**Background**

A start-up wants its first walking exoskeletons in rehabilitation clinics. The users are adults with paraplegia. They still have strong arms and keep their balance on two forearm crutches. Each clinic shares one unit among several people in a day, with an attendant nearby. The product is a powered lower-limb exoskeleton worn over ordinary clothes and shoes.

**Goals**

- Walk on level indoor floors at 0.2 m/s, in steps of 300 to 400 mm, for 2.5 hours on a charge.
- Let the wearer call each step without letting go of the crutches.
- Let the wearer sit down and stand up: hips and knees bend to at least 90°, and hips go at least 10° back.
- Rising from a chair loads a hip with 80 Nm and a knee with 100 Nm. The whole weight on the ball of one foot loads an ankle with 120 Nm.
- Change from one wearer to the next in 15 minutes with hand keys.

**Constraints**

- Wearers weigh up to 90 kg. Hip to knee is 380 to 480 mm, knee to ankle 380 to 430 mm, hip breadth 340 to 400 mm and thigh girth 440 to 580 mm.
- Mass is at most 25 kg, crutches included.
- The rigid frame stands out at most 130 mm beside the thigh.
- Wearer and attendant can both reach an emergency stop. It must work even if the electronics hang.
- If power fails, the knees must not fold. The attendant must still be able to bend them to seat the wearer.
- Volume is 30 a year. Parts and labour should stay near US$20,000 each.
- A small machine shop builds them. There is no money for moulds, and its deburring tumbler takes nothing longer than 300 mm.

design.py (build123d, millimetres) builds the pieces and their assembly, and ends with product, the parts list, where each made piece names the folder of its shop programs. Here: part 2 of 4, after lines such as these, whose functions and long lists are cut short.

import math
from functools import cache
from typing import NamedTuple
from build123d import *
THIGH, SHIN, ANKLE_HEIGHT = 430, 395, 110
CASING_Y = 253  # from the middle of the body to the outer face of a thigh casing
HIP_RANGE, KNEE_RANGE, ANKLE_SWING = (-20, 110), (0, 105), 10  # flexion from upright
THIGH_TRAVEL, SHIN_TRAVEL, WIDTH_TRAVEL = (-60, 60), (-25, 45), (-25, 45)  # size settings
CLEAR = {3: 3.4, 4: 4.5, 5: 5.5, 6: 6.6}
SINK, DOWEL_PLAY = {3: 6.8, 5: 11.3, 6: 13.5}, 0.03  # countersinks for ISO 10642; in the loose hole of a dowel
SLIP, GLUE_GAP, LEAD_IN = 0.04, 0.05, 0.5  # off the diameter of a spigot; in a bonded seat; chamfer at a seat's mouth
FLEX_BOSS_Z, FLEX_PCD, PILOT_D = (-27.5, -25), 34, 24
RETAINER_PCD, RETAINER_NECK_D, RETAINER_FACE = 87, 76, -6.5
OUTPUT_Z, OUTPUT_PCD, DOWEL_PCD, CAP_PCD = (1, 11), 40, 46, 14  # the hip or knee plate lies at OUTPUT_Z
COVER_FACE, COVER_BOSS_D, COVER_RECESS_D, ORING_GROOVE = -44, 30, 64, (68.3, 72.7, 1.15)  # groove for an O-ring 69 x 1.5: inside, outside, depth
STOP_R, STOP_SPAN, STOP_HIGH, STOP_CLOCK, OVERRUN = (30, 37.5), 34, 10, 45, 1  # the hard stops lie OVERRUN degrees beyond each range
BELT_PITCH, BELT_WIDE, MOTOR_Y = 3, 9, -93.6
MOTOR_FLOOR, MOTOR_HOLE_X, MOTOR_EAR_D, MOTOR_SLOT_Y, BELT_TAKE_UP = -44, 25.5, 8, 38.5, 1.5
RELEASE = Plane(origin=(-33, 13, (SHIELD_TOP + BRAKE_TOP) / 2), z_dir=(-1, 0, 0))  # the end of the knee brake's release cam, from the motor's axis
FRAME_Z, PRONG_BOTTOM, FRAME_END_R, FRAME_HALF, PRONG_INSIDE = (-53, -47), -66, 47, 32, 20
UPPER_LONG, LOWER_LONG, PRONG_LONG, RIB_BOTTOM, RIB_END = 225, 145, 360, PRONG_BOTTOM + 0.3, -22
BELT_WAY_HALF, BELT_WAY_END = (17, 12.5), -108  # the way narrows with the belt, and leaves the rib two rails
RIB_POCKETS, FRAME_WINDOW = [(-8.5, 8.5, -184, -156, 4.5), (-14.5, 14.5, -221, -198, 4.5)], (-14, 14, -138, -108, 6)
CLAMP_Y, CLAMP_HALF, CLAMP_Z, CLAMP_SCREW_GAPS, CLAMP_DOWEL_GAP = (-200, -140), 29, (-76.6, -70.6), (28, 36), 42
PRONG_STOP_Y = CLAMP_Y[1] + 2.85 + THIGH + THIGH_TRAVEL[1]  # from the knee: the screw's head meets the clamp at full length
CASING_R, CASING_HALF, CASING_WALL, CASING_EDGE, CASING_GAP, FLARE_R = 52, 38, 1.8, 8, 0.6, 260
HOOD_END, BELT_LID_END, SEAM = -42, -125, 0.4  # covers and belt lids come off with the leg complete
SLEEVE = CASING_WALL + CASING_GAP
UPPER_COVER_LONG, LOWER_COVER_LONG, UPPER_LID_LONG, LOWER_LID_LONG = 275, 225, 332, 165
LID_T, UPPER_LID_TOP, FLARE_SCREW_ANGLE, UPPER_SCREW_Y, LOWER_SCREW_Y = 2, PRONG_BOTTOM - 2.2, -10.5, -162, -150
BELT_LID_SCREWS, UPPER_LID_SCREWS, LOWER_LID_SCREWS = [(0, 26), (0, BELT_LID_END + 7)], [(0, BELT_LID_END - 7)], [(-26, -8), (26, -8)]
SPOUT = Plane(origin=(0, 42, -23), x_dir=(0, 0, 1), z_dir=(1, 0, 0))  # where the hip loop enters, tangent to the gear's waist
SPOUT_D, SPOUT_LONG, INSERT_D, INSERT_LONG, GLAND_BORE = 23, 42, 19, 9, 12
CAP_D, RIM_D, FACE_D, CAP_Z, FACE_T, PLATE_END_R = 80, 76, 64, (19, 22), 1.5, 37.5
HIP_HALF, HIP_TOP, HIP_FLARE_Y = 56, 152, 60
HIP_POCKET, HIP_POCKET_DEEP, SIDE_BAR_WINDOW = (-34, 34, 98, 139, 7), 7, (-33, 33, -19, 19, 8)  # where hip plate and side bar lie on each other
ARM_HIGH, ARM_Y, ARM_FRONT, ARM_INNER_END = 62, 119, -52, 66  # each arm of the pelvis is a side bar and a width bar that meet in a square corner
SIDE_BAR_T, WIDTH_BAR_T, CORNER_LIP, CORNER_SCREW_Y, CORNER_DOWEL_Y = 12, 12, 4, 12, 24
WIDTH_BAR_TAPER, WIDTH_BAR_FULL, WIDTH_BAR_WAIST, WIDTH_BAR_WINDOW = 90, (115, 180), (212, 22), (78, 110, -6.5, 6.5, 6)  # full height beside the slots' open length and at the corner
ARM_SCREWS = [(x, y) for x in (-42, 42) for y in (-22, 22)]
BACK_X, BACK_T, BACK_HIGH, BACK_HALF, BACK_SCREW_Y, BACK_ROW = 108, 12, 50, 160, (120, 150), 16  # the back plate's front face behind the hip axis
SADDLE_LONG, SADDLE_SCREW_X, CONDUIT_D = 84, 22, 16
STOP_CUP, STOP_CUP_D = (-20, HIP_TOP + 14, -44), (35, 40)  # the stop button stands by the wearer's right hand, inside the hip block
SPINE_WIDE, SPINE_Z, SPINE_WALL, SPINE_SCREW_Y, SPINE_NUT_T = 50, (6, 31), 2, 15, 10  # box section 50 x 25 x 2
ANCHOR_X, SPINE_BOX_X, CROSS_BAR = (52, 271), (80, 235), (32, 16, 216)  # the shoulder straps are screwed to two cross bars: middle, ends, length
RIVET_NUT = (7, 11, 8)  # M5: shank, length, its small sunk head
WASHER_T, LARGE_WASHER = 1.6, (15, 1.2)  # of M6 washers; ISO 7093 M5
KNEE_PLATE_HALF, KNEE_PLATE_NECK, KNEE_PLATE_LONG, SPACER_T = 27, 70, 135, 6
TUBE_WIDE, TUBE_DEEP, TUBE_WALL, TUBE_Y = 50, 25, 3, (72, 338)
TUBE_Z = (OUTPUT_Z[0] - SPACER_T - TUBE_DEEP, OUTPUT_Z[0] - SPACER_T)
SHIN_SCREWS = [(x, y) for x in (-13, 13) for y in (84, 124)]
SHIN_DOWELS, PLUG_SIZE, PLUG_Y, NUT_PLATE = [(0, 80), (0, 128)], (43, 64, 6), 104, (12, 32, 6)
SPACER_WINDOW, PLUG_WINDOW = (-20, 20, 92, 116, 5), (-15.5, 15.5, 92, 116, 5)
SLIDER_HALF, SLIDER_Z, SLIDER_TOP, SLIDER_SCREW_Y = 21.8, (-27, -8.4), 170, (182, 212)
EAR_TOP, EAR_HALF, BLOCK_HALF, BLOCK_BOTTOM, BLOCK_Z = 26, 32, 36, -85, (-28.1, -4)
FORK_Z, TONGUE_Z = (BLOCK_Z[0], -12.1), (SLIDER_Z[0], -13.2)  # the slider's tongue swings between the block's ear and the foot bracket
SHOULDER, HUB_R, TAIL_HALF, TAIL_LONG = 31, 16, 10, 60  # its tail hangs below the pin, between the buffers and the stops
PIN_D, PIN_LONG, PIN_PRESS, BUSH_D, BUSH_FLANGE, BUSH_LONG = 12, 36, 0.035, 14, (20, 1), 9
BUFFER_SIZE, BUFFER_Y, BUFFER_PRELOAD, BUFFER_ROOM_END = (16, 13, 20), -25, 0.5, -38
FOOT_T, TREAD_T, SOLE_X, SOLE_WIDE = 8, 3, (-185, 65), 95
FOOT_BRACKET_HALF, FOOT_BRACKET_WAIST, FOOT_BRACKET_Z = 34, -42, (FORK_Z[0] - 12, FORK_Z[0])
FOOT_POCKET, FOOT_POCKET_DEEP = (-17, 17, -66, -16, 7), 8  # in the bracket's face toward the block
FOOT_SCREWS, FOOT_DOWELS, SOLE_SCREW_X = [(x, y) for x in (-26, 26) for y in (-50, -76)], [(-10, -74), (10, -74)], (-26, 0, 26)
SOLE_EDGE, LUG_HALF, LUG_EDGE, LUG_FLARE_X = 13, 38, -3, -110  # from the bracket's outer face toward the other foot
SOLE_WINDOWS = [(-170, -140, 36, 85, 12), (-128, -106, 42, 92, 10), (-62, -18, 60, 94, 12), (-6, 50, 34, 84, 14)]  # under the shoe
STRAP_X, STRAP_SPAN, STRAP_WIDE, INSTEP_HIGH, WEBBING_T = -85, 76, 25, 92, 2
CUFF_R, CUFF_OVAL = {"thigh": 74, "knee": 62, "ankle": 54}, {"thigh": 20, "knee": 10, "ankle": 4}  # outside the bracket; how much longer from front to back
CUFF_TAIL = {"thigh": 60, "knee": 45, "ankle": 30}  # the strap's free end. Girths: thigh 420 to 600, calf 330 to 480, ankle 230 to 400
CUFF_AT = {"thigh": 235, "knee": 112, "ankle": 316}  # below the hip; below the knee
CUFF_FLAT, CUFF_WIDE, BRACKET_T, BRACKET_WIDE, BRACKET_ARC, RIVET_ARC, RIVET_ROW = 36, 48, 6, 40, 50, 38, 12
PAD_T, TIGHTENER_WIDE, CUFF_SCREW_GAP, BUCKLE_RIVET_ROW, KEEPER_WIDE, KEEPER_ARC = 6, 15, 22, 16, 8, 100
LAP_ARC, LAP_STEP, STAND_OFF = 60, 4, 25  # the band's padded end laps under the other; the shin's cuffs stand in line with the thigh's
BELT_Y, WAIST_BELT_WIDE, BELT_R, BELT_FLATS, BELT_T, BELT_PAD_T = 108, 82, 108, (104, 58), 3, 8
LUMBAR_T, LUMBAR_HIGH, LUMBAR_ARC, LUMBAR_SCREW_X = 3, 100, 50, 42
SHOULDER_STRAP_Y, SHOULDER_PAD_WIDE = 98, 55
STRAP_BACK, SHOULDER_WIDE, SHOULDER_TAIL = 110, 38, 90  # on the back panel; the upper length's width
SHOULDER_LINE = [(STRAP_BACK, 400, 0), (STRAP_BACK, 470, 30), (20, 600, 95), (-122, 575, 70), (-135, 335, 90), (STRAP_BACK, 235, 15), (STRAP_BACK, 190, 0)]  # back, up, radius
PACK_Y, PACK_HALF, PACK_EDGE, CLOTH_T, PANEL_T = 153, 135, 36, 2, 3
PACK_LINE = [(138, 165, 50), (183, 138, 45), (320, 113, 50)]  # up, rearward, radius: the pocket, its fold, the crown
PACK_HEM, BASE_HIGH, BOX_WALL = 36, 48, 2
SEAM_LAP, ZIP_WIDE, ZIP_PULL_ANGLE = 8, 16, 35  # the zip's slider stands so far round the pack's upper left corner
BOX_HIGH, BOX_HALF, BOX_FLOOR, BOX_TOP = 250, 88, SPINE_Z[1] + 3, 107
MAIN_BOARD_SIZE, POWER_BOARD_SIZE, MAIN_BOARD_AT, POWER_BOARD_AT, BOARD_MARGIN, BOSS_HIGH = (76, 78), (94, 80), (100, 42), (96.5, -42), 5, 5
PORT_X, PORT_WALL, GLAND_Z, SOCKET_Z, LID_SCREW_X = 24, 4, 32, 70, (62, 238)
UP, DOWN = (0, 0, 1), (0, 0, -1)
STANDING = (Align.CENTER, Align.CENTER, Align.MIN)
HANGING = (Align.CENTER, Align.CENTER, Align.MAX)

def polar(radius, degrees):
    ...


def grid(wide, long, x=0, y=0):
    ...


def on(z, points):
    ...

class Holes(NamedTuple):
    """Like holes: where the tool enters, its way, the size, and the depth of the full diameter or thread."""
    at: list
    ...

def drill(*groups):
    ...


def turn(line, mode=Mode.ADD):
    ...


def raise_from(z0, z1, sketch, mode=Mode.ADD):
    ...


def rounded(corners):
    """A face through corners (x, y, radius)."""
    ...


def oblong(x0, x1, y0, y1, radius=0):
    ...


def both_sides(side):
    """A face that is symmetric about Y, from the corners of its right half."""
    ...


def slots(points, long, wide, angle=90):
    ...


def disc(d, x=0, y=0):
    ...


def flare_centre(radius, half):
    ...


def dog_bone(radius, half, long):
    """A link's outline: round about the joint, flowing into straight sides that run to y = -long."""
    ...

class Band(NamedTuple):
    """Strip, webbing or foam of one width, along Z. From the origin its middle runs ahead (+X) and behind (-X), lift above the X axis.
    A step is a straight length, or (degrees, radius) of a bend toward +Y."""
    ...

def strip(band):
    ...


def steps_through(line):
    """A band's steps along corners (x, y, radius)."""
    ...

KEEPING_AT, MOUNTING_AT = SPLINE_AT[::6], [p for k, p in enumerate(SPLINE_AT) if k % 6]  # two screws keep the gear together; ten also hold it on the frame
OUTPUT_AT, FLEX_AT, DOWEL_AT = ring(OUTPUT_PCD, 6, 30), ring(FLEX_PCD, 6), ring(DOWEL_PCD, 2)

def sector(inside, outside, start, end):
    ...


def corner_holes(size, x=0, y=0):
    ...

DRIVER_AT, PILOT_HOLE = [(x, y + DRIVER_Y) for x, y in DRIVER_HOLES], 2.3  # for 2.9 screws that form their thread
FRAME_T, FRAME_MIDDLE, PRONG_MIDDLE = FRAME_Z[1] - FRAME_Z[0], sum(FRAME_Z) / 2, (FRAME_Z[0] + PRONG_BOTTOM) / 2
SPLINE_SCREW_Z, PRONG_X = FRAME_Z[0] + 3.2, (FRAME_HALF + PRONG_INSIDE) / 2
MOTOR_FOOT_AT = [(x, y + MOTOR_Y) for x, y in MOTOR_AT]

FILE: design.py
CLAMP_AT, CLAMP_DOWEL_AT = grid(*CLAMP_SCREW_GAPS, y=sum(CLAMP_Y) / 2), [(0, (sum(CLAMP_Y) + s * CLAMP_DOWEL_GAP) / 2) for s in (-1, 1)]
PRONG_STOP_AT = [(s * PRONG_X, -PRONG_STOP_Y) for s in (-1, 1)]


def cover_screws(half, y, z):
    """(point on the frame's edge, way out, distance to the cover's outside) of four screws: two in the flares, two in the sides."""
    out = Vector(polar(1, FLARE_SCREW_ANGLE))
    flare = flare_centre(FRAME_END_R, FRAME_HALF) - out * (FLARE_R - 0.04)  # the boss's flat foot bridges the hollow edge
    thick = (flare_centre(CASING_R, half) - flare).length - FLARE_R
    return ([((s * flare.X, flare.Y, FRAME_MIDDLE), (s * out.X, out.Y, 0), thick) for s in (-1, 1)]
            + [((s * FRAME_HALF, y, z), (s, 0, 0), half - FRAME_HALF) for s in (-1, 1)])


HOOD_SCREWS = [((x * FRAME_END_R, y * FRAME_END_R, FRAME_MIDDLE), (x, y, 0), CASING_R - FRAME_END_R) for x, y in ((-1, 0), (0, 1), (1, 0))]
UPPER_COVER_SCREWS, LOWER_COVER_SCREWS = cover_screws(CASING_HALF, UPPER_SCREW_Y, FRAME_MIDDLE), cover_screws(CASING_HALF - SLEEVE, LOWER_SCREW_Y, PRONG_MIDDLE)


def edge_holes(cover):
    return [Holes([p], tuple(-Vector(out)), 3, 7.3, "tap", True) for p, out, _ in HOOD_SCREWS + cover]


def spline_holes(bottom):
    return [Holes(on(bottom, MOUNTING_AT), UP, 6, SPLINE_SCREW_Z - bottom, "flat", True), Holes(on(FRAME_Z[0], KEEPING_AT), UP, 6, FRAME_T, "flat"),
            Holes(on(SPLINE_SCREW_Z, MOUNTING_AT), UP, CLEAR[3], FRAME_Z[1] - SPLINE_SCREW_Z)]


def frame_plate(long):
    raise_from(*FRAME_Z, dog_bone(FRAME_END_R, FRAME_HALF, long))
    raise_from(*FRAME_Z, disc(COVER_BOSS_D), Mode.SUBTRACT)
    raise_from(*FRAME_Z, slots([(0, MOTOR_Y)], 2 * BELT_TAKE_UP, 12), Mode.SUBTRACT)


UPPER_FRAME_HOLES = [*spline_holes(RIB_BOTTOM), Holes(on(FRAME_Z[0], MOTOR_FOOT_AT), UP, 4, FRAME_T, "tap"), Holes(on(FRAME_Z[0], DRIVER_AT), UP, 3, FRAME_T, "tap"),
                     Holes(on(RIB_BOTTOM, CLAMP_AT), UP, 6, FRAME_Z[1] - RIB_BOTTOM, "tap"), Holes(on(RIB_BOTTOM, CLAMP_DOWEL_AT), UP, 5, 8, "ream", True),
                     Holes(on(UPPER_LID_TOP, BELT_LID_SCREWS + UPPER_LID_SCREWS), UP, 3, 7, "tap", True)]


def upper_rib():
    half = PRONG_INSIDE - 0.1
    with BuildSketch() as rib:
        add(rounded([(-half, -UPPER_LONG, 4), (half, -UPPER_LONG, 4), (half, RIB_END, 1), (-half, RIB_END, 1)]))
        add(both_sides([(BELT_WAY_HALF[1], BELT_WAY_END, 12), (BELT_WAY_HALF[0], RIB_END, 0)]), mode=Mode.SUBTRACT)
        add(disc(10, *BELT_LID_SCREWS[0]))
    return rib.sketch


def lid_bosses():
    return disc(10, *BELT_LID_SCREWS[0]) + slots([(0, BELT_LID_END)], BELT_LID_SCREWS[1][1] - UPPER_LID_SCREWS[0][1], 10)


def make_upper_frame():
    """Carries the hip drive and its driver board; its rib guides the prongs and shields the belt."""
    with BuildPart() as frame:
        frame_plate(UPPER_LONG)
        raise_from(RIB_BOTTOM, FRAME_Z[0], upper_rib())
        raise_from(UPPER_LID_TOP, RIB_BOTTOM, lid_bosses())
        for pocket in RIB_POCKETS:
            raise_from(RIB_BOTTOM, FRAME_Z[0], oblong(*pocket), Mode.SUBTRACT)
        drill(*UPPER_FRAME_HOLES, *edge_holes(UPPER_COVER_SCREWS))
    return frame.part


LOWER_FRAME_HOLES = [*spline_holes(PRONG_BOTTOM), Holes(on(PRONG_BOTTOM, LOWER_LID_SCREWS), UP, 3, 7, "tap", True), Holes(on(PRONG_BOTTOM, PRONG_STOP_AT), UP, 3, FRAME_Z[0] - PRONG_BOTTOM, "tap")]
LOWER_FRAME_TOP_HOLES = [Holes(on(FRAME_Z[1], MOTOR_FOOT_AT), DOWN, 4, 6.5, "tap", True)]


def prongs():
    with BuildSketch() as pair:
        add(oblong(PRONG_INSIDE, FRAME_HALF, -PRONG_LONG, 10, 3))
        mirror(about=Plane.YZ)
    return pair.sketch


def make_lower_frame():
    """Carries the knee drive; its ribs run on as the two prongs."""
    with BuildPart() as frame:
        frame_plate(LOWER_LONG)
        raise_from(PRONG_BOTTOM, FRAME_Z[0], prongs())
        raise_from(*FRAME_Z, oblong(*FRAME_WINDOW), Mode.SUBTRACT)
        drill(*LOWER_FRAME_HOLES, *LOWER_FRAME_TOP_HOLES, *edge_holes(LOWER_COVER_SCREWS))
    return frame.part


def cuff_screws(y):
    return [(0, y + s * CUFF_SCREW_GAP / 2) for s in (-1, 1)]


CLAMP_SCREW_Z = CLAMP_Z[0] + 6.2
THIGH_CLAMP_HOLES = [Holes(on(PRONG_BOTTOM, cuff_screws(-CUFF_AT["thigh"])), DOWN, 5, PRONG_BOTTOM - CLAMP_Z[0], "tap"), Holes(on(PRONG_BOTTOM, CLAMP_AT), DOWN, CLEAR[6], PRONG_BOTTOM - CLAMP_Z[0]),
                     Holes(on(PRONG_BOTTOM, CLAMP_DOWEL_AT), DOWN, 5 + DOWEL_PLAY, PRONG_BOTTOM - CLAMP_Z[0], "ream")]
THIGH_CLAMP_BORES = [Holes(on(CLAMP_Z[0], CLAMP_AT), UP, 11, CLAMP_SCREW_Z - CLAMP_Z[0], "flat", True)]


def clamp_outline():
    return both_sides([(CUFF_FLAT / 2, -CUFF_AT["thigh"] - BRACKET_WIDE / 2, 5), (CLAMP_HALF, CLAMP_Y[0] - 4, 10), (CLAMP_HALF, CLAMP_Y[1], 1.5)])


def make_thigh_clamp():
    """Presses both prongs against the upper frame; two dowels let its face share their load. Its tail carries the thigh cuff."""
    with BuildPart() as clamp:
        raise_from(*CLAMP_Z, clamp_outline())
        raise_from(CLAMP_Z[1], PRONG_BOTTOM, oblong(-CLAMP_HALF, CLAMP_HALF, *CLAMP_Y, 1.5))
        drill(*THIGH_CLAMP_HOLES, *THIGH_CLAMP_BORES)
    return clamp.part


def tub(half, long, top, bottom, grow):
    """The casing's body, grown by that much, open toward mid-thigh."""
    with BuildPart() as body:
        raise_from(bottom + grow, top + grow, dog_bone(CASING_R + grow, half + grow, long - grow))
        rim = body.faces().sort_by(Axis.Z)[-1].edges().sort_by(Axis.Y)[1:]
        fillet(rim, CASING_EDGE + grow - (CASING_HALF - half))
    return body.part


UPPER_CASING, LOWER_CASING = (CASING_HALF, UPPER_COVER_LONG, 0, UPPER_LID_TOP), (CASING_HALF - SLEEVE, LOWER_COVER_LONG, -SLEEVE, PRONG_BOTTOM)


def casing_piece(casing, screws, hood, spout=False):
    """The hood or the cover of one half of the casing."""
    outside, room, top = tub(*casing, 0), tub(*casing, -CASING_WALL), casing[2]
    with BuildPart() as piece:
        add(outside)
        if spout:
            with Locations(SPOUT):
                Cylinder(SPOUT_D / 2, SPOUT_LONG, align=STANDING)
        add(room, mode=Mode.SUBTRACT)
        if spout:
            with Locations(SPOUT.offset(SPOUT_LONG)):
                Cylinder(INSERT_D / 2 + GLUE_GAP, INSERT_LONG, align=HANGING, mode=Mode.SUBTRACT)
                Cylinder(GLAND_BORE / 2, SPOUT_LONG, align=HANGING, mode=Mode.SUBTRACT)
        raise_from(top - CASING_WALL, top, disc(RETAINER_NECK_D + 1), Mode.SUBTRACT)
        split(bisect_by=Plane(origin=(0, HOOD_END + (SEAM if hood else -SEAM) / 2, 0), z_dir=(0, 1, 0)), keep=Keep.TOP if hood else Keep.BOTTOM)
        for point, out, thick in screws:
            with Locations(Plane(origin=point, z_dir=out)):
                Cylinder(4.5, thick - 1, align=STANDING)
            with Locations(Plane(origin=point, z_dir=out).offset(thick)):
                CounterSinkHole(CLEAR[3] / 2, 3.4, thick, 90)
    return piece.part


@cache
def make_left_hip_hood():
    return casing_piece(UPPER_CASING, HOOD_SCREWS, hood=True, spout=True)


def make_right_hip_hood():
    left = make_left_hip_hood()
    with BuildPart() as hood:
        mirror(left, Plane.YZ)
    return hood.part


def make_knee_hood():
    return casing_piece(LOWER_CASING, HOOD_SCREWS, hood=True)


def make_upper_cover():
    return casing_piece(UPPER_CASING, UPPER_COVER_SCREWS, hood=False)


def make_lower_cover():
    body = casing_piece(LOWER_CASING, LOWER_COVER_SCREWS, hood=False)
    notch = -(THIGH + THIGH_TRAVEL[0] + UPPER_SCREW_Y) + 6
    with BuildPart() as cover:
        add(body)
        raise_from(FRAME_MIDDLE - 5, FRAME_MIDDLE + 5, oblong(-CASING_R, CASING_R, -LOWER_COVER_LONG, notch), Mode.SUBTRACT)  # passes the upper cover's screws
        with Locations(Pos(0, MOTOR_Y) * Location(RELEASE)):
            Cylinder(5, 10, align=STANDING, mode=Mode.SUBTRACT)  # for the brake's release key
    return cover.part


UPPER_LID_Z = (UPPER_LID_TOP - LID_T, UPPER_LID_TOP)


def make_belt_lid():
    with BuildPart() as lid:
        raise_from(*UPPER_LID_Z, dog_bone(CASING_R, CASING_HALF, -BELT_LID_END - SEAM / 2))
        drill(Holes(on(UPPER_LID_TOP, BELT_LID_SCREWS), DOWN, CLEAR[3], LID_T))
    return lid.part


def make_upper_lid():
    """One screw and the clamp's pad, which stands in its window, hold it."""
    with BuildPart() as lid:
        raise_from(*UPPER_LID_Z, oblong(-CASING_HALF, CASING_HALF, -UPPER_COVER_LONG, BELT_LID_END - SEAM / 2))
        raise_from(*UPPER_LID_Z, oblong(SLEEVE - CASING_HALF, CASING_HALF - SLEEVE, -UPPER_LID_LONG, -UPPER_LONG, 10))
        raise_from(*UPPER_LID_Z, oblong(-CLAMP_HALF - SEAM, CLAMP_HALF + SEAM, CLAMP_Y[0] - SEAM, CLAMP_Y[1] + SEAM, 1.5), Mode.SUBTRACT)
        drill(Holes(on(UPPER_LID_TOP, UPPER_LID_SCREWS), DOWN, CLEAR[3], LID_T))
    return lid.part


def make_lower_lid():
    with BuildPart() as lid:
        raise_from(PRONG_BOTTOM - LID_T, PRONG_BOTTOM, dog_bone(CASING_R, CASING_HALF - SLEEVE, LOWER_LID_LONG))
        drill(Holes(on(PRONG_BOTTOM, LOWER_LID_SCREWS), DOWN, CLEAR[3], LID_T))
    return lid.part


# ---------------------------------------------------------------- Hip and knee plates, pelvis
PLATE_T = OUTPUT_Z[1] - OUTPUT_Z[0]
OUTPUT_PLATE_HOLES = [Holes(on(OUTPUT_Z[1], OUTPUT_AT), DOWN, CLEAR[6], PLATE_T), Holes(on(OUTPUT_Z[1], DOWEL_AT), DOWN, 4 + DOWEL_PLAY, PLATE_T, "ream")]


def output_plate(side, flexion):
    """The outline (right half, from the round end outward), less the notch in which the stop's lug travels."""
    lug = [-90 + STOP_CLOCK - a for a in flexion]
    margin = STOP_SPAN / 2 + OVERRUN
    with BuildSketch() as face:
        Circle(PLATE_END_R)
        add(both_sides(side))
        add(sector(STOP_R[0] - 0.5, PLATE_END_R + 1, lug[1] - margin, lug[0] + margin), mode=Mode.SUBTRACT)
        fillet([face.vertices().sort_by_distance((*polar(STOP_R[0] - 0.5, a), 0))[0] for a in (lug[1] - margin, lug[0] + margin)], 2.2)
    raise_from(*OUTPUT_Z, face.sketch)
    turn([(0, OUTPUT_Z[1]), (PILOT_D, OUTPUT_Z[1]), (PILOT_D, OUTPUT_Z[0]), (0, OUTPUT_Z[0])], Mode.SUBTRACT)


ARM_AT = [(x, y + ARM_Y) for x, y in ARM_SCREWS]
SADDLE_AT = [(s * SADDLE_SCREW_X, HIP_TOP, sum(OUTPUT_Z) / 2) for s in (-1, 1)]
HIP_PLATE_HOLES = [*OUTPUT_PLATE_HOLES, Holes(on(OUTPUT_Z[1], ARM_AT), DOWN, 6, PLATE_T, "tap")]
HIP_PLATE_EDGE_HOLES = [Holes(SADDLE_AT, (0, -1, 0), 4, 8.5, "tap", True)]


def make_hip_plate():
    with BuildPart() as plate:
        output_plate([(PLATE_END_R, 0, 0), (HIP_HALF, HIP_FLARE_Y, 80), (HIP_HALF, HIP_TOP, 4)], HIP_RANGE)
        raise_from(OUTPUT_Z[0], OUTPUT_Z[0] + HIP_POCKET_DEEP, oblong(*HIP_POCKET), Mode.SUBTRACT)
        drill(*HIP_PLATE_HOLES, *HIP_PLATE_EDGE_HOLES)
    return plate.part


KNEE_PLATE_HOLES = [*OUTPUT_PLATE_HOLES, Holes(on(OUTPUT_Z[1], SHIN_SCREWS), DOWN, 6, PLATE_T, "tap"), Holes(on(OUTPUT_Z[1], SHIN_DOWELS), DOWN, 6, PLATE_T, "ream")]


def make_knee_plate():
    """The right leg takes it turned over."""
    with BuildPart() as plate:
        output_plate([(PLATE_END_R, 0, 0), (KNEE_PLATE_HALF, KNEE_PLATE_NECK, 80), (KNEE_PLATE_HALF, KNEE_PLATE_LONG, 5)], KNEE_RANGE)
        drill(*KNEE_PLATE_HOLES)
    return plate.part


CORNER_X, CORNER_Y = BACK_X + BACK_T, CASING_Y + OUTPUT_Z[0] - SIDE_BAR_T / 2  # the middle of the side bar's rear end
SIDE_BAR_HOLES = [Holes(on(SIDE_BAR_T / 2, ARM_SCREWS), DOWN, CLEAR[6], SIDE_BAR_T)]
SIDE_BAR_END_HOLES = [Holes([(CORNER_X, s * CORNER_SCREW_Y, 0) for s in (-1, 1)], (-1, 0, 0), 6, 12, "tap", True),
                      Holes([(CORNER_X, s * CORNER_DOWEL_Y, 0) for s in (-1, 1)], (-1, 0, 0), 5, 8, "ream", True)]


def side_bar_outline(end):
    half = ARM_HIGH / 2
    with BuildSketch() as outline:
        add(rounded([(ARM_FRONT, -half, 4), (end, -half, 0), (end, half, 0), (ARM_FRONT, half, 4)]))
        add(oblong(*SIDE_BAR_WINDOW), mode=Mode.SUBTRACT)
    return outline.sketch


def make_side_bar():
    with BuildPart() as bar:
        raise_from(-SIDE_BAR_T / 2, SIDE_BAR_T / 2, side_bar_outline(CORNER_X))
        drill(*SIDE_BAR_HOLES, *SIDE_BAR_END_HOLES)
    return bar.part


def screw_slots(points, ends, wide, angle=90):
    """Slots whose ends stop an M6 screw at these two places."""
    return slots(points, ends[1] - ends[0] - (wide - 6), wide, angle)


WIDTH_SLOT = (BACK_SCREW_Y[0] - WIDTH_TRAVEL[1], BACK_SCREW_Y[1] - WIDTH_TRAVEL[0])
CORNER_SCREW_AT, CORNER_DOWEL_AT = ([(CORNER_Y, s * y) for s in (-1, 1)] for y in (CORNER_SCREW_Y, CORNER_DOWEL_Y))
WIDTH_BAR_HOLES = [Holes(on(WIDTH_BAR_T, CORNER_SCREW_AT), DOWN, CLEAR[6], WIDTH_BAR_T, sink=SINK[6]), Holes(on(WIDTH_BAR_T, CORNER_DOWEL_AT), DOWN, 5 + DOWEL_PLAY, WIDTH_BAR_T, "ream")]


def width_bar_outline():
    half, low, corner = ARM_HIGH / 2, BACK_HIGH / 2, SIDE_BAR_T / 2 + CORNER_LIP
    edge = [(ARM_INNER_END, low, 8), (WIDTH_BAR_TAPER, low, 40), *[(x, half, 40) for x in WIDTH_BAR_FULL], (*WIDTH_BAR_WAIST, 30), (CORNER_Y - corner, half, 6), (CORNER_Y + corner, half, 2)]
    with BuildSketch() as outline:
        add(rounded([(x, -y, radius) for x, y, radius in edge] + edge[::-1]))
        add(oblong(*WIDTH_BAR_WINDOW), mode=Mode.SUBTRACT)
    return outline.sketch


def width_slots():
    return screw_slots([(sum(WIDTH_SLOT) / 2, s * BACK_ROW) for s in (-1, 1)], WIDTH_SLOT, 7.2, 0)


def make_width_bar():
    """Lies on the back plate, and passes the hip's torque to it; its slots set the hip width."""
    with BuildPart() as bar:
        raise_from(0, WIDTH_BAR_T, width_bar_outline())
        raise_from(0, WIDTH_BAR_T, width_slots(), Mode.SUBTRACT)
        drill(*WIDTH_BAR_HOLES)
    return bar.part


BACK_AT = [(s * x, y) for s in (-1, 1) for x in BACK_SCREW_Y for y in (-BACK_ROW, BACK_ROW)]
SPINE_AT, LUMBAR_AT = grid(2 * SPINE_SCREW_Y, 2 * BACK_ROW), grid(2 * LUMBAR_SCREW_X, 2 * BACK_ROW)
BACK_PLATE_HOLES = [Holes(on(0, BACK_AT), UP, 6, BACK_T, "tap"), Holes(on(0, LUMBAR_AT), UP, 5, BACK_T, "tap"), Holes(on(0, SPINE_AT), UP, CLEAR[6], BACK_T, sink=SINK[6])]


def back_outline():
    return oblong(-BACK_HALF, BACK_HALF, -BACK_HIGH / 2, BACK_HIGH / 2, 6)


def make_back_plate():
    """Passes the hips' torques to each other and to the spine. Its edges are broken 0.3."""
    with BuildPart() as plate:
        raise_from(0, BACK_T, back_outline())
        drill(*BACK_PLATE_HOLES)
    return plate.part


SADDLE_FOOT, SADDLE_BORE = HIP_TOP + 5, Plane(origin=(0, HIP_TOP + 13, -10), z_dir=(1, 0, 0))


def make_loop_saddle():
    """Leads the hip loop along the top of the hip block."""
    with BuildPart() as saddle:
        with Locations((0, HIP_TOP, OUTPUT_Z[1])):
            Box(SADDLE_LONG, SADDLE_FOOT - HIP_TOP, 21, align=(Align.CENTER, Align.MIN, Align.MAX))
        with Locations(SADDLE_BORE):
            Cylinder(11.5, SADDLE_LONG - 16)
            Cylinder(CONDUIT_D / 2 + 1, SADDLE_LONG, mode=Mode.SUBTRACT)
        drill(Holes(SADDLE_AT, (0, 1, 0), CLEAR[4], SADDLE_FOOT - HIP_TOP))
    return saddle.part


STOP_PORT = Plane(origin=STOP_CUP, x_dir=(1, 0, 0), z_dir=(0, 1, 0))


def make_stop_saddle():
    """The right hip's saddle also holds the stop button, between two horns that keep an elbow off it. Its web leans on the side bar."""
    saddle, (x, top, z), (inside, outside) = make_loop_saddle(), STOP_CUP, STOP_CUP_D
    with BuildPart() as cup:
        add(saddle)
        raise_from(z + inside / 2, OUTPUT_Z[0] - SIDE_BAR_T - 0.3, oblong(x - 8, x + 8, top - 30, SADDLE_FOOT))
        raise_from(z + inside / 2, SADDLE_BORE.origin.Z - CONDUIT_D / 2 - 1, oblong(x - 8, x + 8, SADDLE_FOOT, top))
        with Locations(STOP_PORT):
            Cylinder(outside / 2, 30, align=HANGING)
            Cylinder(8.15, PORT_WALL, align=HANGING, mode=Mode.SUBTRACT)
        with Locations(STOP_PORT.offset(-PORT_WALL)):
            Cylinder(inside / 2, 30, align=HANGING, mode=Mode.SUBTRACT)
        for middle in (90, 270):
            extrude(STOP_PORT * sector(inside / 2, outside / 2, middle - 40, middle + 40), 21)
    return cup.part


# ---------------------------------------------------------------- Shin and foot
SHIN_SPACER_HOLES = [Holes(on(OUTPUT_Z[0], SHIN_DOWELS), DOWN, 6 + DOWEL_PLAY, SPACER_T, "ream")]


def make_shin_spacer():
    with BuildPart() as spacer:
        raise_from(TUBE_Z[1], OUTPUT_Z[0], oblong(-TUBE_WIDE / 2, TUBE_WIDE / 2, TUBE_Y[0], KNEE_PLATE_LONG, 3))
        raise_from(TUBE_Z[1], OUTPUT_Z[0], oblong(*SPACER_WINDOW), Mode.SUBTRACT)
        drill(Holes(on(TUBE_Z[1], SHIN_SCREWS), UP, CLEAR[6], SPACER_T), *SHIN_SPACER_HOLES)
    return spacer.part


NUT_PLATE_AT = [(0, CUFF_AT[size]) for size in ("knee", "ankle")]
SHIN_CUFF_AT = [p for _, y in NUT_PLATE_AT for p in cuff_screws(y)]
NUT_SCREW_HOLES = Holes(on(TUBE_Z[0], NUT_PLATE_AT), UP, CLEAR[3], TUBE_WALL, sink=SINK[3])
SHIN_TUBE_HOLES = [Holes(on(TUBE_Z[0], SHIN_SCREWS), UP, CLEAR[6], TUBE_DEEP), Holes(on(TUBE_Z[0], SHIN_SCREWS), UP, 11, TUBE_WALL), Holes(on(TUBE_Z[0], SHIN_CUFF_AT), UP, CLEAR[5], TUBE_WALL)]
SHIN_TUBE_DOWEL_HOLES = [Holes(on(TUBE_Z[1], SHIN_DOWELS), DOWN, 6 + DOWEL_PLAY, TUBE_WALL, "ream")]
TUBE_SLOT = (SLIDER_SCREW_Y[0] + SHIN_TRAVEL[0], SLIDER_SCREW_Y[1] + SHIN_TRAVEL[1])


def tube_slot():
    return screw_slots([(0, sum(TUBE_SLOT) / 2)], TUBE_SLOT, CLEAR[6])


def make_shin_tube():
    with BuildPart() as tube:
        with BuildSketch(Plane.XZ.offset(-TUBE_Y[0])):
            with Locations((0, sum(TUBE_Z) / 2)):
                RectangleRounded(TUBE_WIDE, TUBE_DEEP, TUBE_WALL)
                Rectangle(TUBE_WIDE - 2 * TUBE_WALL, TUBE_DEEP - 2 * TUBE_WALL, mode=Mode.SUBTRACT)
        extrude(amount=TUBE_Y[0] - TUBE_Y[1])
        raise_from(TUBE_Z[0], TUBE_Z[0] + TUBE_WALL, tube_slot(), Mode.SUBTRACT)
        drill(*SHIN_TUBE_HOLES, *SHIN_TUBE_DOWEL_HOLES, NUT_SCREW_HOLES)
    return tube.part


NUT_PLATE_HOLES = [Holes(on(NUT_PLATE[2], points), DOWN, d, NUT_PLATE[2], "tap") for points, d in ((cuff_screws(0), 5), ([(0, 0)], 3))]


def make_nut_plate():
    """Inside the shin tube, behind a cuff; a sunk screw keeps it there when the cuff is off."""
    wide, long, thick = NUT_PLATE
    with BuildPart() as plate:
        raise_from(0, thick, oblong(-wide / 2, wide / 2, -long / 2, long / 2, 4))
        drill(*NUT_PLATE_HOLES)
    return plate.part


PLUG_Z = (TUBE_Z[1] - TUBE_WALL - PLUG_SIZE[2], TUBE_Z[1] - TUBE_WALL)


def make_shin_plug():
    """Spreads the knee plate's screws over the tube's outer wall; the dowels locate it."""
    wide, long, thick = PLUG_SIZE
    with BuildPart() as plug:
        raise_from(*PLUG_Z, oblong(-wide / 2, wide / 2, PLUG_Y - long / 2, PLUG_Y + long / 2, 3))
        raise_from(*PLUG_Z, oblong(*PLUG_WINDOW), Mode.SUBTRACT)
        drill(Holes(on(PLUG_Z[0], SHIN_SCREWS), UP, CLEAR[6], thick), Holes(on(PLUG_Z[0], SHIN_DOWELS), UP, 6.3, thick))
    return plug.part


def stand_off_windows():
    return [slots([(s * 10, 0)], 19, 11) for s in (-1, 1)]


STAND_OFF_HOLES, STAND_OFF_CORNER = Holes(on(0, cuff_screws(0)), DOWN, CLEAR[5], STAND_OFF), 2


def make_cuff_stand_off():
    """Brings a shin cuff's pad level with the knee drive's lid."""
    with BuildPart() as block:
        raise_from(-STAND_OFF, 0, oblong(-CUFF_FLAT / 2, CUFF_FLAT / 2, -CUFF_FLAT / 2, CUFF_FLAT / 2, STAND_OFF_CORNER))
        for window in stand_off_windows():
            raise_from(-STAND_OFF, 0, window, Mode.SUBTRACT)
        drill(STAND_OFF_HOLES)
    return block.part


SLIDER_POCKET, SLIDER_FLOOR = (-18, 18, SLIDER_SCREW_Y[1] + 10, SHIN - 36, 7), SLIDER_Z[1] - 2.5  # pocket and groove pass the ankle cuff's nut plate
SLIDER_GROOVE, GROOVE_FLOOR = (-7, 7, SLIDER_TOP - 10, SLIDER_SCREW_Y[1] + 20, 5.5), SLIDER_Z[0] + NUT_PLATE[2] + 1
SLIDER_HOLES = [Holes(on(GROOVE_FLOOR, [(0, y) for y in SLIDER_SCREW_Y]), UP, 6, SLIDER_Z[1] - GROOVE_FLOOR, "tap"), Holes([(0, SHIN, TONGUE_Z[0])], UP, PIN_D - PIN_PRESS, TONGUE_Z[1] - TONGUE_Z[0], "ream")]


def slider_outline():
    return both_sides([(SLIDER_HALF, SLIDER_TOP, 4), (SLIDER_HALF, SHIN - SHOULDER, 20), (HUB_R, SHIN, 40), (TAIL_HALF, SHIN + HUB_R, 12), (TAIL_HALF, SHIN + TAIL_LONG, 3)])


def tongue_step():
    return oblong(-TUBE_WIDE / 2, TUBE_WIDE / 2, SHIN - SHOULDER, SHIN + TAIL_LONG + 1)


def make_shin_slider():
    """Its tail presses the buffers, and at each end of the swing lies flat on a wall of the ankle block."""
    with BuildPart() as slider:
        raise_from(*SLIDER_Z, slider_outline())
        raise_from(TONGUE_Z[1], SLIDER_Z[1], tongue_step(), Mode.SUBTRACT)
        raise_from(SLIDER_Z[0], SLIDER_FLOOR, oblong(*SLIDER_POCKET), Mode.SUBTRACT)
        raise_from(SLIDER_Z[0], GROOVE_FLOOR, oblong(*SLIDER_GROOVE), Mode.SUBTRACT)
        drill(*SLIDER_HOLES)
    return slider.part


BUFFER_SEAT = TAIL_HALF + BUFFER_SIZE[2] - BUFFER_PRELOAD
ANKLE_BLOCK_HOLES = [Holes([(0, 0, FORK_Z[1])], UP, BUSH_D, BLOCK_Z[1] - FORK_Z[1], "ream"), Holes(on(FORK_Z[0], FOOT_SCREWS), UP, 6, 13, "tap", True),
                     Holes(on(FORK_Z[0], FOOT_DOWELS), UP, 6, 10, "ream", True)]


def tongue_room():
    swing, end = math.radians(ANKLE_SWING), -TAIL_LONG - 3
    stops = [(TAIL_HALF / math.cos(swing) - y * math.tan(swing), y, radius) for y, radius in ((end, 4.2), (BUFFER_ROOM_END, 2))]
    return both_sides([*stops, (BUFFER_SEAT, BUFFER_ROOM_END, 4.2), (BUFFER_SEAT, EAR_TOP + 10, 4.2)])


def ankle_outline():
    return both_sides([(BLOCK_HALF, BLOCK_BOTTOM, 3), (EAR_HALF, EAR_TOP, 1.5)])


def make_ankle_block():
    """The fork's outer ear, with the seats of the buffers and the two stops."""
    with BuildPart() as block:
        raise_from(*BLOCK_Z, ankle_outline())
        raise_from(*FORK_Z, tongue_room(), Mode.SUBTRACT)
        drill(*ANKLE_BLOCK_HOLES)
    return block.part

def make_ankle_bush():
    (flange, thick), bore = BUSH_FLANGE, PIN_D + SLIP
    with BuildPart() as bush:
        turn([(bore, thick, 0.4), (flange, thick), (flange, 0), (BUSH_D, 0), (BUSH_D, thick - BUSH_LONG, 0.3), (bore, thick - BUSH_LONG)])
    return bush.part


def make_ankle_buffer():
    """Polyurethane bar, 90 Shore A: 2.8 Nm a degree, and a quarter shorter at the stop."""
    with BuildPart() as buffer:
        Box(*BUFFER_SIZE, align=STANDING)
    return buffer.part


FOOT_BRACKET_T, FOOT_BRACKET_BOTTOM = FOOT_BRACKET_Z[1] - FOOT_BRACKET_Z[0], TREAD_T + FOOT_T - ANKLE_HEIGHT
FOOT_BRACKET_HOLES = [Holes([(0, 0, FOOT_BRACKET_Z[1])], DOWN, BUSH_D, FOOT_BRACKET_T, "ream"), Holes(on(FOOT_BRACKET_Z[1], FOOT_DOWELS), DOWN, 6 + DOWEL_PLAY, FOOT_BRACKET_T, "ream")]
FOOT_BRACKET_SCREW_HOLES = [Holes(on(FOOT_BRACKET_Z[0], FOOT_SCREWS), UP, CLEAR[6], FOOT_BRACKET_T, sink=SINK[6]),
                            Holes([(x, FOOT_BRACKET_BOTTOM, sum(FOOT_BRACKET_Z) / 2) for x in SOLE_SCREW_X], (0, 1, 0), 6, 13.5, "tap", True)]


def foot_bracket_outline(bottom):
    return both_sides([(FOOT_BRACKET_HALF, bottom, 0), (FOOT_BRACKET_HALF, FOOT_BRACKET_WAIST, 10), (10, 14, 12)])


def make_foot_bracket():
    """The fork's inner ear; it stands on the foot plate."""
    with BuildPart() as bracket:
        raise_from(*FOOT_BRACKET_Z, foot_bracket_outline(FOOT_BRACKET_BOTTOM))
        raise_from(FOOT_BRACKET_Z[1] - FOOT_POCKET_DEEP, FOOT_BRACKET_Z[1], oblong(*FOOT_POCKET), Mode.SUBTRACT)
        drill(*FOOT_BRACKET_HOLES, *FOOT_BRACKET_SCREW_HOLES)
    return bracket.part


STRAP_SLOT_AT = [(STRAP_X, SOLE_EDGE + SOLE_WIDE / 2 + s * STRAP_SPAN / 2) for s in (-1, 1)]


def sole():
    """Toe at -X; Y runs from the bracket's outer face toward the other foot."""
    (toe, heel), inside = SOLE_X, SOLE_EDGE + SOLE_WIDE
    return rounded([(toe, SOLE_EDGE, 44), (heel, SOLE_EDGE, 22), (heel, inside - 12, 34), (-40, inside, 200), (toe, inside, 44)])


def sole_holes(hand):
    """hand: 1 for the left foot, -1 for the right."""
    return [Holes([(x, hand * FOOT_BRACKET_T / 2, 0) for x in SOLE_SCREW_X], UP, CLEAR[6], FOOT_T, sink=SINK[6])]


@cache
def make_left_foot_plate():
    """A lug at its outer edge stands under the foot bracket, and runs out forward toward the ball of the foot."""
    with BuildSketch() as outline:
        add(sole())
        add(rounded([(LUG_FLARE_X, SOLE_EDGE, 0), (-LUG_HALF, LUG_EDGE, 10), (LUG_HALF, LUG_EDGE, 4), (LUG_HALF, SOLE_EDGE + 10, 0), (LUG_FLARE_X, SOLE_EDGE + 10, 0)]))
        for x, radius in ((LUG_FLARE_X, 80), (LUG_HALF, 4)):
            fillet(outline.vertices().sort_by_distance((x, SOLE_EDGE, 0))[0], radius)
        add(slots(STRAP_SLOT_AT, STRAP_WIDE, 6, 0), mode=Mode.SUBTRACT)
        for window in SOLE_WINDOWS:
            add(oblong(*window), mode=Mode.SUBTRACT)
    with BuildPart() as plate:
        raise_from(0, FOOT_T, outline.sketch)
        drill(*sole_holes(1))
    return plate.part


def make_right_foot_plate():
    left = make_left_foot_plate()
    with BuildPart() as plate:
        mirror(left, Plane.XZ)
    return plate.part


def make_tread():
    """A window lets the foot strap pass under the plate."""
    with BuildPart() as tread:
        raise_from(-TREAD_T, 0, sole())
        raise_from(-TREAD_T, 0, oblong(STRAP_X - STRAP_WIDE / 2 - 2, STRAP_X + STRAP_WIDE / 2 + 2, STRAP_SLOT_AT[0][1] - 3, STRAP_SLOT_AT[1][1] + 3, 2), Mode.SUBTRACT)
    return tread.part


def band_piece(band):
    with BuildPart() as part:
        strip(band)
    return part.part


STRAP_RISE = [(0, 0, 0), (STRAP_SPAN / 2, 0, 3), (STRAP_SPAN / 2, 14, 4), (STRAP_SPAN / 2 + 16, 30, 18)]
LAP_HIGH, LAP_HALF, TAPE_HALF = INSTEP_HIGH + 2 * WEBBING_T, 52, 28  # the upper end lies over the tape
FOOT_STRAP = Band(steps_through([*STRAP_RISE, (LAP_HALF - 2 * WEBBING_T, INSTEP_HIGH, 20), (-TAPE_HALF, INSTEP_HIGH, 0)]),
                  steps_through([*STRAP_RISE, (LAP_HALF, LAP_HIGH, 24), (-LAP_HALF, LAP_HIGH, 24), (-LAP_HALF - 4, LAP_HIGH - 36, 0)]), WEBBING_T, STRAP_WIDE, -WEBBING_T / 2)


def make_foot_strap():
    """Its ends lap over the instep, and close with hook-and-loop tape."""
    return band_piece(FOOT_STRAP)


@cache
def make_tape(long, wide):
    """Hook tape and loop tape, closed on each other; each is sewn to its own end."""
    with BuildPart() as tape:
        Box(long, WEBBING_T, wide)
    return tape.part


KNEE_WRAP = Band([KNEE_PLATE_HALF - 0.5, (90, 3), 33], [KNEE_PLATE_HALF + 28], WEBBING_T, 62, -WEBBING_T / 2)
WRAP_TIP = 24


def wrap_corners():
    end, half = -KNEE_WRAP.behind[0], KNEE_WRAP.wide / 2
    return [rounded([(end, s * 3, 0), (end + WRAP_TIP, s * half, 0), (end, s * half, 0)][::s]) for s in (-1, 1)]


def make_knee_wrap():
    """Webbing stuck over the foot of the knee plate, with a pointed pull tab."""
    with BuildPart() as wrap:
        strip(KNEE_WRAP)
        for corner in wrap_corners():
            extrude(Plane.XZ * corner, WEBBING_T, both=True, mode=Mode.SUBTRACT)
    return wrap.part


# ---------------------------------------------------------------- Cuffs, belt and shoulder straps
BUCKLE_FLAT = CUFF_FLAT / math.sqrt(2)


def cuff_flat(size):
    return CUFF_FLAT + CUFF_OVAL[size]


def cuff_band(size, layer):
    """A cuff is four arcs and four flats: one flat on the link, one under the buckle. Layers are measured in from the bracket's outside."""
    inset, t, wide = {"bracket": (0, BRACKET_T, BRACKET_WIDE), "band": (BRACKET_T, WEBBING_T, CUFF_WIDE), "pad": (BRACKET_T + WEBBING_T, PAD_T, CUFF_WIDE),
                      "strap": (BRACKET_T - WEBBING_T, WEBBING_T, TIGHTENER_WIDE)}[layer]
    lift, half = inset + t / 2, cuff_flat(size) / 2
    r = CUFF_R[size] - lift
    inner_side = [(45, r), CUFF_OVAL[size], (45, r)]
    if layer == "bracket":
        return Band([half, (BRACKET_ARC, r)], [half, (BRACKET_ARC, r)], t, wide, lift)
    if layer == "strap":
        return Band([BUCKLE_FLAT / 2, *inner_side, BUCKLE_FLAT, (20, r)], [BUCKLE_FLAT / 2, (50, r), CUFF_TAIL[size]], t, wide, lift)
    front = [(135, r), BUCKLE_FLAT] if layer == "band" else [(135 - LAP_ARC - 3, r)]
    return Band([half, *front], [half, (135, r), BUCKLE_FLAT - LAP_STEP, *inner_side, BUCKLE_FLAT, (LAP_ARC, r - LAP_STEP)], t, wide, lift)


def cuff_rivets(size):
    """On the bracket's outside, Z outward."""
    r = CUFF_R[size]
    x, y = polar(1, RIVET_ARC - 90)
    return [Plane(origin=(s * (cuff_flat(size) / 2 + r * x), r + r * y, z), z_dir=(s * x, y, 0)) for s in (-1, 1) for z in (-RIVET_ROW, RIVET_ROW)]


def round_cuff(size, angle, along=0):
    """A place on the band's outside, so far round its front; Y points in."""
    return Pos(cuff_flat(size) / 2, CUFF_R[size]) * Rot(0, 0, angle) * Pos(along, BRACKET_T - CUFF_R[size])


def buckle_place(size):
    return round_cuff(size, 135, BUCKLE_FLAT / 2)


CUFF_SCREW_AT = [(0, 0, y) for _, y in cuff_screws(0)]
BUCKLE_RIVETS = [Plane(origin=(0, -WEBBING_T, z), z_dir=(0, -1, 0)) for z in (-BUCKLE_RIVET_ROW, BUCKLE_RIVET_ROW)]
RIVET_HOLE, BUCKLE_RIVET_HOLE, HEAD_HOLE = 4.2, 3.2, 11


def riveted_band(size, layer, screw_hole):
    with BuildPart() as part:
        strip(cuff_band(size, layer))
        drill(Holes(CUFF_SCREW_AT, (0, 1, 0), screw_hole, BRACKET_T + WEBBING_T))
        with Locations(*cuff_rivets(size)):
            Cylinder(RIVET_HOLE / 2, 2 * (BRACKET_T + WEBBING_T + 1), mode=Mode.SUBTRACT)
        if layer == "band":
            with Locations(*[buckle_place(size) * Location(rivet) for rivet in BUCKLE_RIVETS]):
                Cylinder(BUCKLE_RIVET_HOLE / 2, 2 * WEBBING_T + 1, align=HANGING, mode=Mode.SUBTRACT)
    return part.part


def make_cuff_bracket(size):
    """Passes the drives' force to the leg: 510 N on the thigh's arm is 170 MPa."""
    return riveted_band(size, "bracket", CLEAR[5])


def make_cuff_band(size):
    return riveted_band(size, "band", HEAD_HOLE)


def make_cuff_pad(size):
    """A key reaches the cuff's screws through it."""
    with BuildPart() as pad:
        strip(cuff_band(size, "pad"))
        drill(Holes(CUFF_SCREW_AT, (0, 1, 0), HEAD_HOLE, BRACKET_T + WEBBING_T + PAD_T))
    return pad.part


def make_cuff_strap(size):
    """Sewn to the band's padded end, it runs through the buckle on the other."""
    return band_piece(cuff_band(size, "strap"))


KEEPER_STEPS = steps_through([(0, 0, 0), (TIGHTENER_WIDE / 2 + 2, 0, 3), (TIGHTENER_WIDE / 2 + 7, WEBBING_T, 3), (CUFF_WIDE / 2 - 2, WEBBING_T, 0)])
STRAP_KEEPER = Band(KEEPER_STEPS, KEEPER_STEPS, WEBBING_T, KEEPER_WIDE, -1.5 * WEBBING_T)


def make_strap_keeper():
    return band_piece(STRAP_KEEPER)


@cache
def make_buckle(wide, ears=False):
    """Cam buckle; the webbing runs along X in a channel on y = 0."""
    with BuildPart() as buckle:
        extrude(rounded([(-11, 0, 0), (-11, -7, 2), (4, -10, 4), (12, -8, 1), (12, 0, 0)]), wide / 2 + 4, both=True)
        if ears:
            extrude(Plane.XZ * slots([(0, 0)], 2 * BUCKLE_RIVET_ROW, 10), WEBBING_T)
            drill(Holes([tuple(rivet.origin) for rivet in BUCKLE_RIVETS], (0, 1, 0), BUCKLE_RIVET_HOLE, WEBBING_T))
        extrude(oblong(-12, 13, -WEBBING_T, 0), wide / 2 + 0.5, both=True, mode=Mode.SUBTRACT)
        extrude(oblong(5, 13, -11, -5), wide / 2 - 1, both=True, mode=Mode.SUBTRACT)
    return buckle.part


def belt_band(inset, t, wide):
    (across, along), lift = BELT_FLATS, inset + t / 2
    half = [across / 2, (90, BELT_R - lift), along, (90, BELT_R - lift), across / 2 - 1]
    return Band(half, half, t, wide, lift)


LUMBAR_STEPS = [BELT_FLATS[0] / 2, (LUMBAR_ARC, BELT_R - LUMBAR_T / 2)]
LUMBAR_SHELL = Band(LUMBAR_STEPS, LUMBAR_STEPS, LUMBAR_T, LUMBAR_HIGH, LUMBAR_T / 2)
WAIST_BELT, BELT_PAD = belt_band(LUMBAR_T, BELT_T, WAIST_BELT_WIDE), belt_band(LUMBAR_T + BELT_T, BELT_PAD_T, WAIST_BELT_WIDE)
FLAP_LIFT, BELT_TAPE = LUMBAR_T - 1.5 * WEBBING_T, (48, 50)  # the flap lies on a tape at each end of the belt
FLAP_STEPS = [BELT_FLATS[0] / 2, (22, BELT_R - FLAP_LIFT)]
BELT_FLAP = Band(FLAP_STEPS, FLAP_STEPS, WEBBING_T, 60, FLAP_LIFT)
LUMBAR_SCREW_AT = [(x, 0, y + ARM_Y - BELT_Y) for x, y in LUMBAR_AT]


def screwed_band(band, hole):
    with BuildPart() as part:
        strip(band)
        drill(Holes(LUMBAR_SCREW_AT, (0, 1, 0), hole, LUMBAR_T + BELT_T + BELT_PAD_T))
    return part.part


def make_lumbar_shell():
    return screwed_band(LUMBAR_SHELL, CLEAR[5])


def make_waist_belt():
    return screwed_band(WAIST_BELT, CLEAR[5])


def make_belt_pad():
    return screwed_band(BELT_PAD, LARGE_WASHER[0] + 1)


def make_belt_flap():
    """Closes the belt, by hook-and-loop tape on either end."""
    return band_piece(BELT_FLAP)


SHOULDER_STEPS = steps_through(SHOULDER_LINE)
STRAP_STARTS = [PACK_Y + x for x in ANCHOR_X[::-1]]  # the screw of the upper length, and of the lower
SHOULDER_STRAP = Band([SHOULDER_STEPS[0] - STRAP_STARTS[0] + SHOULDER_LINE[0][1], *SHOULDER_STEPS[1:8], SHOULDER_STEPS[8] / 2 + 12], [15], WEBBING_T, SHOULDER_WIDE)
UNDER_ARM, LOWER_BEND_R = SHOULDER_STEPS[9][0], SHOULDER_STEPS[9][1]
LOWER_STRAP = Band([SHOULDER_STEPS[10] + SHOULDER_LINE[-1][1] - STRAP_STARTS[1] - WEBBING_T / math.sin(math.radians(-UNDER_ARM)), (-UNDER_ARM, LOWER_BEND_R), SHOULDER_STEPS[8] / 2 + SHOULDER_TAIL],
                   [15], WEBBING_T, STRAP_WIDE)
PAD_LIFT = (WEBBING_T + PAD_T) / 2
SHOULDER_PAD = Band([SHOULDER_STEPS[2] / 2] + [(s[0], s[1] - PAD_LIFT) if isinstance(s, tuple) else s for s in SHOULDER_STEPS[3:6]] + [SHOULDER_STEPS[6] - 10],
                    [SHOULDER_STEPS[2] / 2], PAD_T, SHOULDER_PAD_WIDE, PAD_LIFT)


def anchored_strap(band):
    with BuildPart() as strap:
        strip(band)
        drill(Holes([(0, -WEBBING_T / 2, 0)], (0, 1, 0), CLEAR[5], WEBBING_T))
    return strap.part


def make_shoulder_strap():
    """The upper length; the buckle is sewn on its end."""
    return anchored_strap(SHOULDER_STRAP)


def make_lower_strap():
    """Runs through the shoulder strap's buckle, and leaves a tail to pull."""
    return anchored_strap(LOWER_STRAP)


def make_shoulder_pad():
    return band_piece(SHOULDER_PAD)


# ---------------------------------------------------------------- Backpack
SPINE_FOOT_X = ARM_Y - PACK_Y
SPINE_X, SPINE_FOOT_AT = (SPINE_FOOT_X - BACK_HIGH / 2, ANCHOR_X[1] + CROSS_BAR[0] / 2), [(y + SPINE_FOOT_X, x) for x, y in SPINE_AT]
SPINE_BOX_AT, SPINE_BAR_AT = ([(x, s * SPINE_SCREW_Y) for x in row for s in (-1, 1)] for row in (SPINE_BOX_X, ANCHOR_X))
ANCHOR_AT = [(x, s * SHOULDER_STRAP_Y) for s in (-1, 1) for x in ANCHOR_X]
SPINE_HOLES = [Holes(on(SPINE_Z[0], SPINE_FOOT_AT), UP, CLEAR[6], SPINE_WALL), Holes(on(SPINE_Z[0], SPINE_BAR_AT), UP, RIVET_NUT[0], SPINE_WALL, sink=RIVET_NUT[2]),
               Holes(on(SPINE_Z[1], SPINE_BOX_AT), DOWN, RIVET_NUT[0], SPINE_WALL, sink=RIVET_NUT[2])]


def spine_section():
    deep = SPINE_Z[1] - SPINE_Z[0]
    with BuildSketch(Plane.YZ.offset(SPINE_X[0])) as section:
        with Locations((0, sum(SPINE_Z) / 2)):
            RectangleRounded(SPINE_WIDE, deep, SPINE_WALL)
            Rectangle(SPINE_WIDE - 2 * SPINE_WALL, deep - 2 * SPINE_WALL, mode=Mode.SUBTRACT)
    return section.sketch


def make_spine():
    """Carries the box, and takes the pull of the shoulder straps down to the back plate: both hips' peak torque is 90 MPa at its foot. Its ends are broken 0.3."""
    with BuildPart() as spine:
        extrude(spine_section(), SPINE_X[1] - SPINE_X[0], dir=(1, 0, 0))
        drill(*SPINE_HOLES)
    return spine.part


SPINE_NUT_Z = SPINE_Z[0] + SPINE_WALL
SPINE_NUT_HOLES = [Holes(on(SPINE_NUT_Z, SPINE_FOOT_AT), UP, 6, SPINE_NUT_T, "tap")]


def make_spine_nut():
    """In the spine's open foot; it clamps the front wall to the back plate."""
    half = SPINE_WIDE / 2 - SPINE_WALL - 0.5
    with BuildPart() as nut:
        raise_from(SPINE_NUT_Z, SPINE_NUT_Z + SPINE_NUT_T, oblong(SPINE_X[0], SPINE_X[0] + BACK_HIGH, -half, half, 3))
        drill(*SPINE_NUT_HOLES)
    return nut.part


CROSS_BAR_HOLES = [Holes([(0, s * SPINE_SCREW_Y, 0) for s in (-1, 1)], UP, CLEAR[5], SPINE_Z[0], sink=SINK[5]), Holes([(0, s * SHOULDER_STRAP_Y, 0) for s in (-1, 1)], UP, 5, SPINE_Z[0], "tap")]


def make_cross_bar():
    middle, end, reach = (size / 2 for size in CROSS_BAR)
    with BuildPart() as bar:
        raise_from(0, SPINE_Z[0], both_sides([(end, -reach, 6), (middle, -SPINE_WIDE / 2, 30), (middle, SPINE_WIDE / 2, 30), (end, reach, 6)]))
        drill(*CROSS_BAR_HOLES)
    return bar.part


PACK_TOP, PACK_REAR, GUSSET_HALF = PACK_LINE[-1][0], PACK_LINE[0][1], PACK_HALF - PACK_EDGE


def pack_body(grow):
    """The pack's outside, grown by that much; it runs on past the hem and the back panel."""
    with BuildSketch() as side:
        add(rounded([(-60, -60, 0), (PACK_TOP, -60, 0), *PACK_LINE[::-1], (-60, PACK_REAR, 0)]))
        if grow:
            offset(amount=grow, kind=Kind.INTERSECTION)
    with BuildPart() as body:
        extrude(Plane.XZ * side.sketch, PACK_HALF + grow, both=True)
        sides = body.faces().filter_by(Axis.Y).edges()
        fillet([e for e in sides if e.center().X > -40 and e.center().Z > -40], PACK_EDGE + grow)
    return body.part


@cache
def make_left_pack_side():
    """A cloth panel whose rim is eased round the pack's edge, and sewn under the gusset."""
    outside, room = pack_body(0), pack_body(-CLOTH_T)
    with BuildPart() as side:
        add(outside)
        add(room, mode=Mode.SUBTRACT)
        for edge in (Plane.XY.offset(ZIP_WIDE), Plane.YZ.offset(PACK_HEM), Plane.ZX.offset(GUSSET_HALF - SEAM_LAP)):
            split(bisect_by=edge, keep=Keep.TOP)
    return side.part


def make_right_pack_side():
    left = make_left_pack_side()
    with BuildPart() as side:
        mirror(left, Plane.XZ)
    return side.part


GUSSET_STEPS = steps_through([(PACK_HEM + 10, PACK_REAR, 0), *PACK_LINE, (PACK_TOP, ZIP_WIDE - 5, 0)])
GUSSET = Band([(s[0], s[1] - math.copysign(CLOTH_T / 2, s[0])) if isinstance(s, tuple) else s for s in GUSSET_STEPS], [10], CLOTH_T, 2 * GUSSET_HALF, CLOTH_T / 2)


def make_pack_shell():
    """The gusset: one flat strip of cloth from the hem over the pocket and the crown to the zip."""
    return band_piece(GUSSET)


def zip_band(t, wide):
    half = [GUSSET_HALF, (90, PACK_EDGE - CLOTH_T + t / 2), PACK_TOP - PACK_EDGE - PACK_HEM]
    return Band(half, half, t, wide, CLOTH_T - t / 2)


def make_pack_zip():
    """Runs round the back panel: open, it frees the whole shell. Its teeth are one ridge."""
    with BuildPart() as zipper:
        strip(zip_band(CLOTH_T, ZIP_WIDE))
        strip(zip_band(CLOTH_T + 1, 5))
    return zipper.part


def make_zip_slider():
    with BuildPart() as slider:
        raise_from(0, 3, oblong(-6, 6, -4.5, 4.5, 2))
        raise_from(2, 3.2, oblong(-3.5, 3.5, -26, 0, 3) - disc(3.5, 0, -21))
    return slider.part


def make_back_panel():
    with BuildPart() as panel:
        raise_from(-PANEL_T, 0, rounded([(8, -PACK_HALF, 12), (PACK_TOP, -PACK_HALF, PACK_EDGE), (PACK_TOP, PACK_HALF, PACK_EDGE), (8, PACK_HALF, 12)]))
        drill(Holes(on(0, ANCHOR_AT), DOWN, CLEAR[5], PANEL_T))
    return panel.part


def make_back_pad():
    with BuildPart() as pad:
        raise_from(-PANEL_T - BELT_PAD_T, -PANEL_T, oblong(30, 300, -80, 80, 30))
    return pad.part


BASE_HALF, BASE_REAR = PACK_HALF - CLOTH_T - 0.3, PACK_REAR - CLOTH_T - 0.3
PACK_BOARD_AT = corner_holes(MAIN_BOARD_SIZE, *MAIN_BOARD_AT) + corner_holes(POWER_BOARD_SIZE, *POWER_BOARD_AT)
BOX_LID_AT = [(x, s * (BOX_HALF + 1)) for x in LID_SCREW_X for s in (-1, 1)]
GLAND_PORTS = [Plane(origin=(PORT_X, s * BASE_HALF, GLAND_Z), z_dir=(0, s, 0)) for s in (1, -1)]
*SOCKET_PORTS, STOP_SOCKET_PORT = [Plane(origin=(0, y, SOCKET_Z), z_dir=(-1, 0, 0)) for y in (105, -105, -70)]
SWITCH_PORT, CHARGE_PORT = [Plane(origin=(PORT_X - 4, -BASE_HALF, z), z_dir=(0, -1, 0)) for z in (95, 118)]  # on the right side, where no chair back presses them
PORTS = [(GLAND_PORTS + [SWITCH_PORT], 16), (SOCKET_PORTS + [STOP_SOCKET_PORT, CHARGE_PORT], 8)]
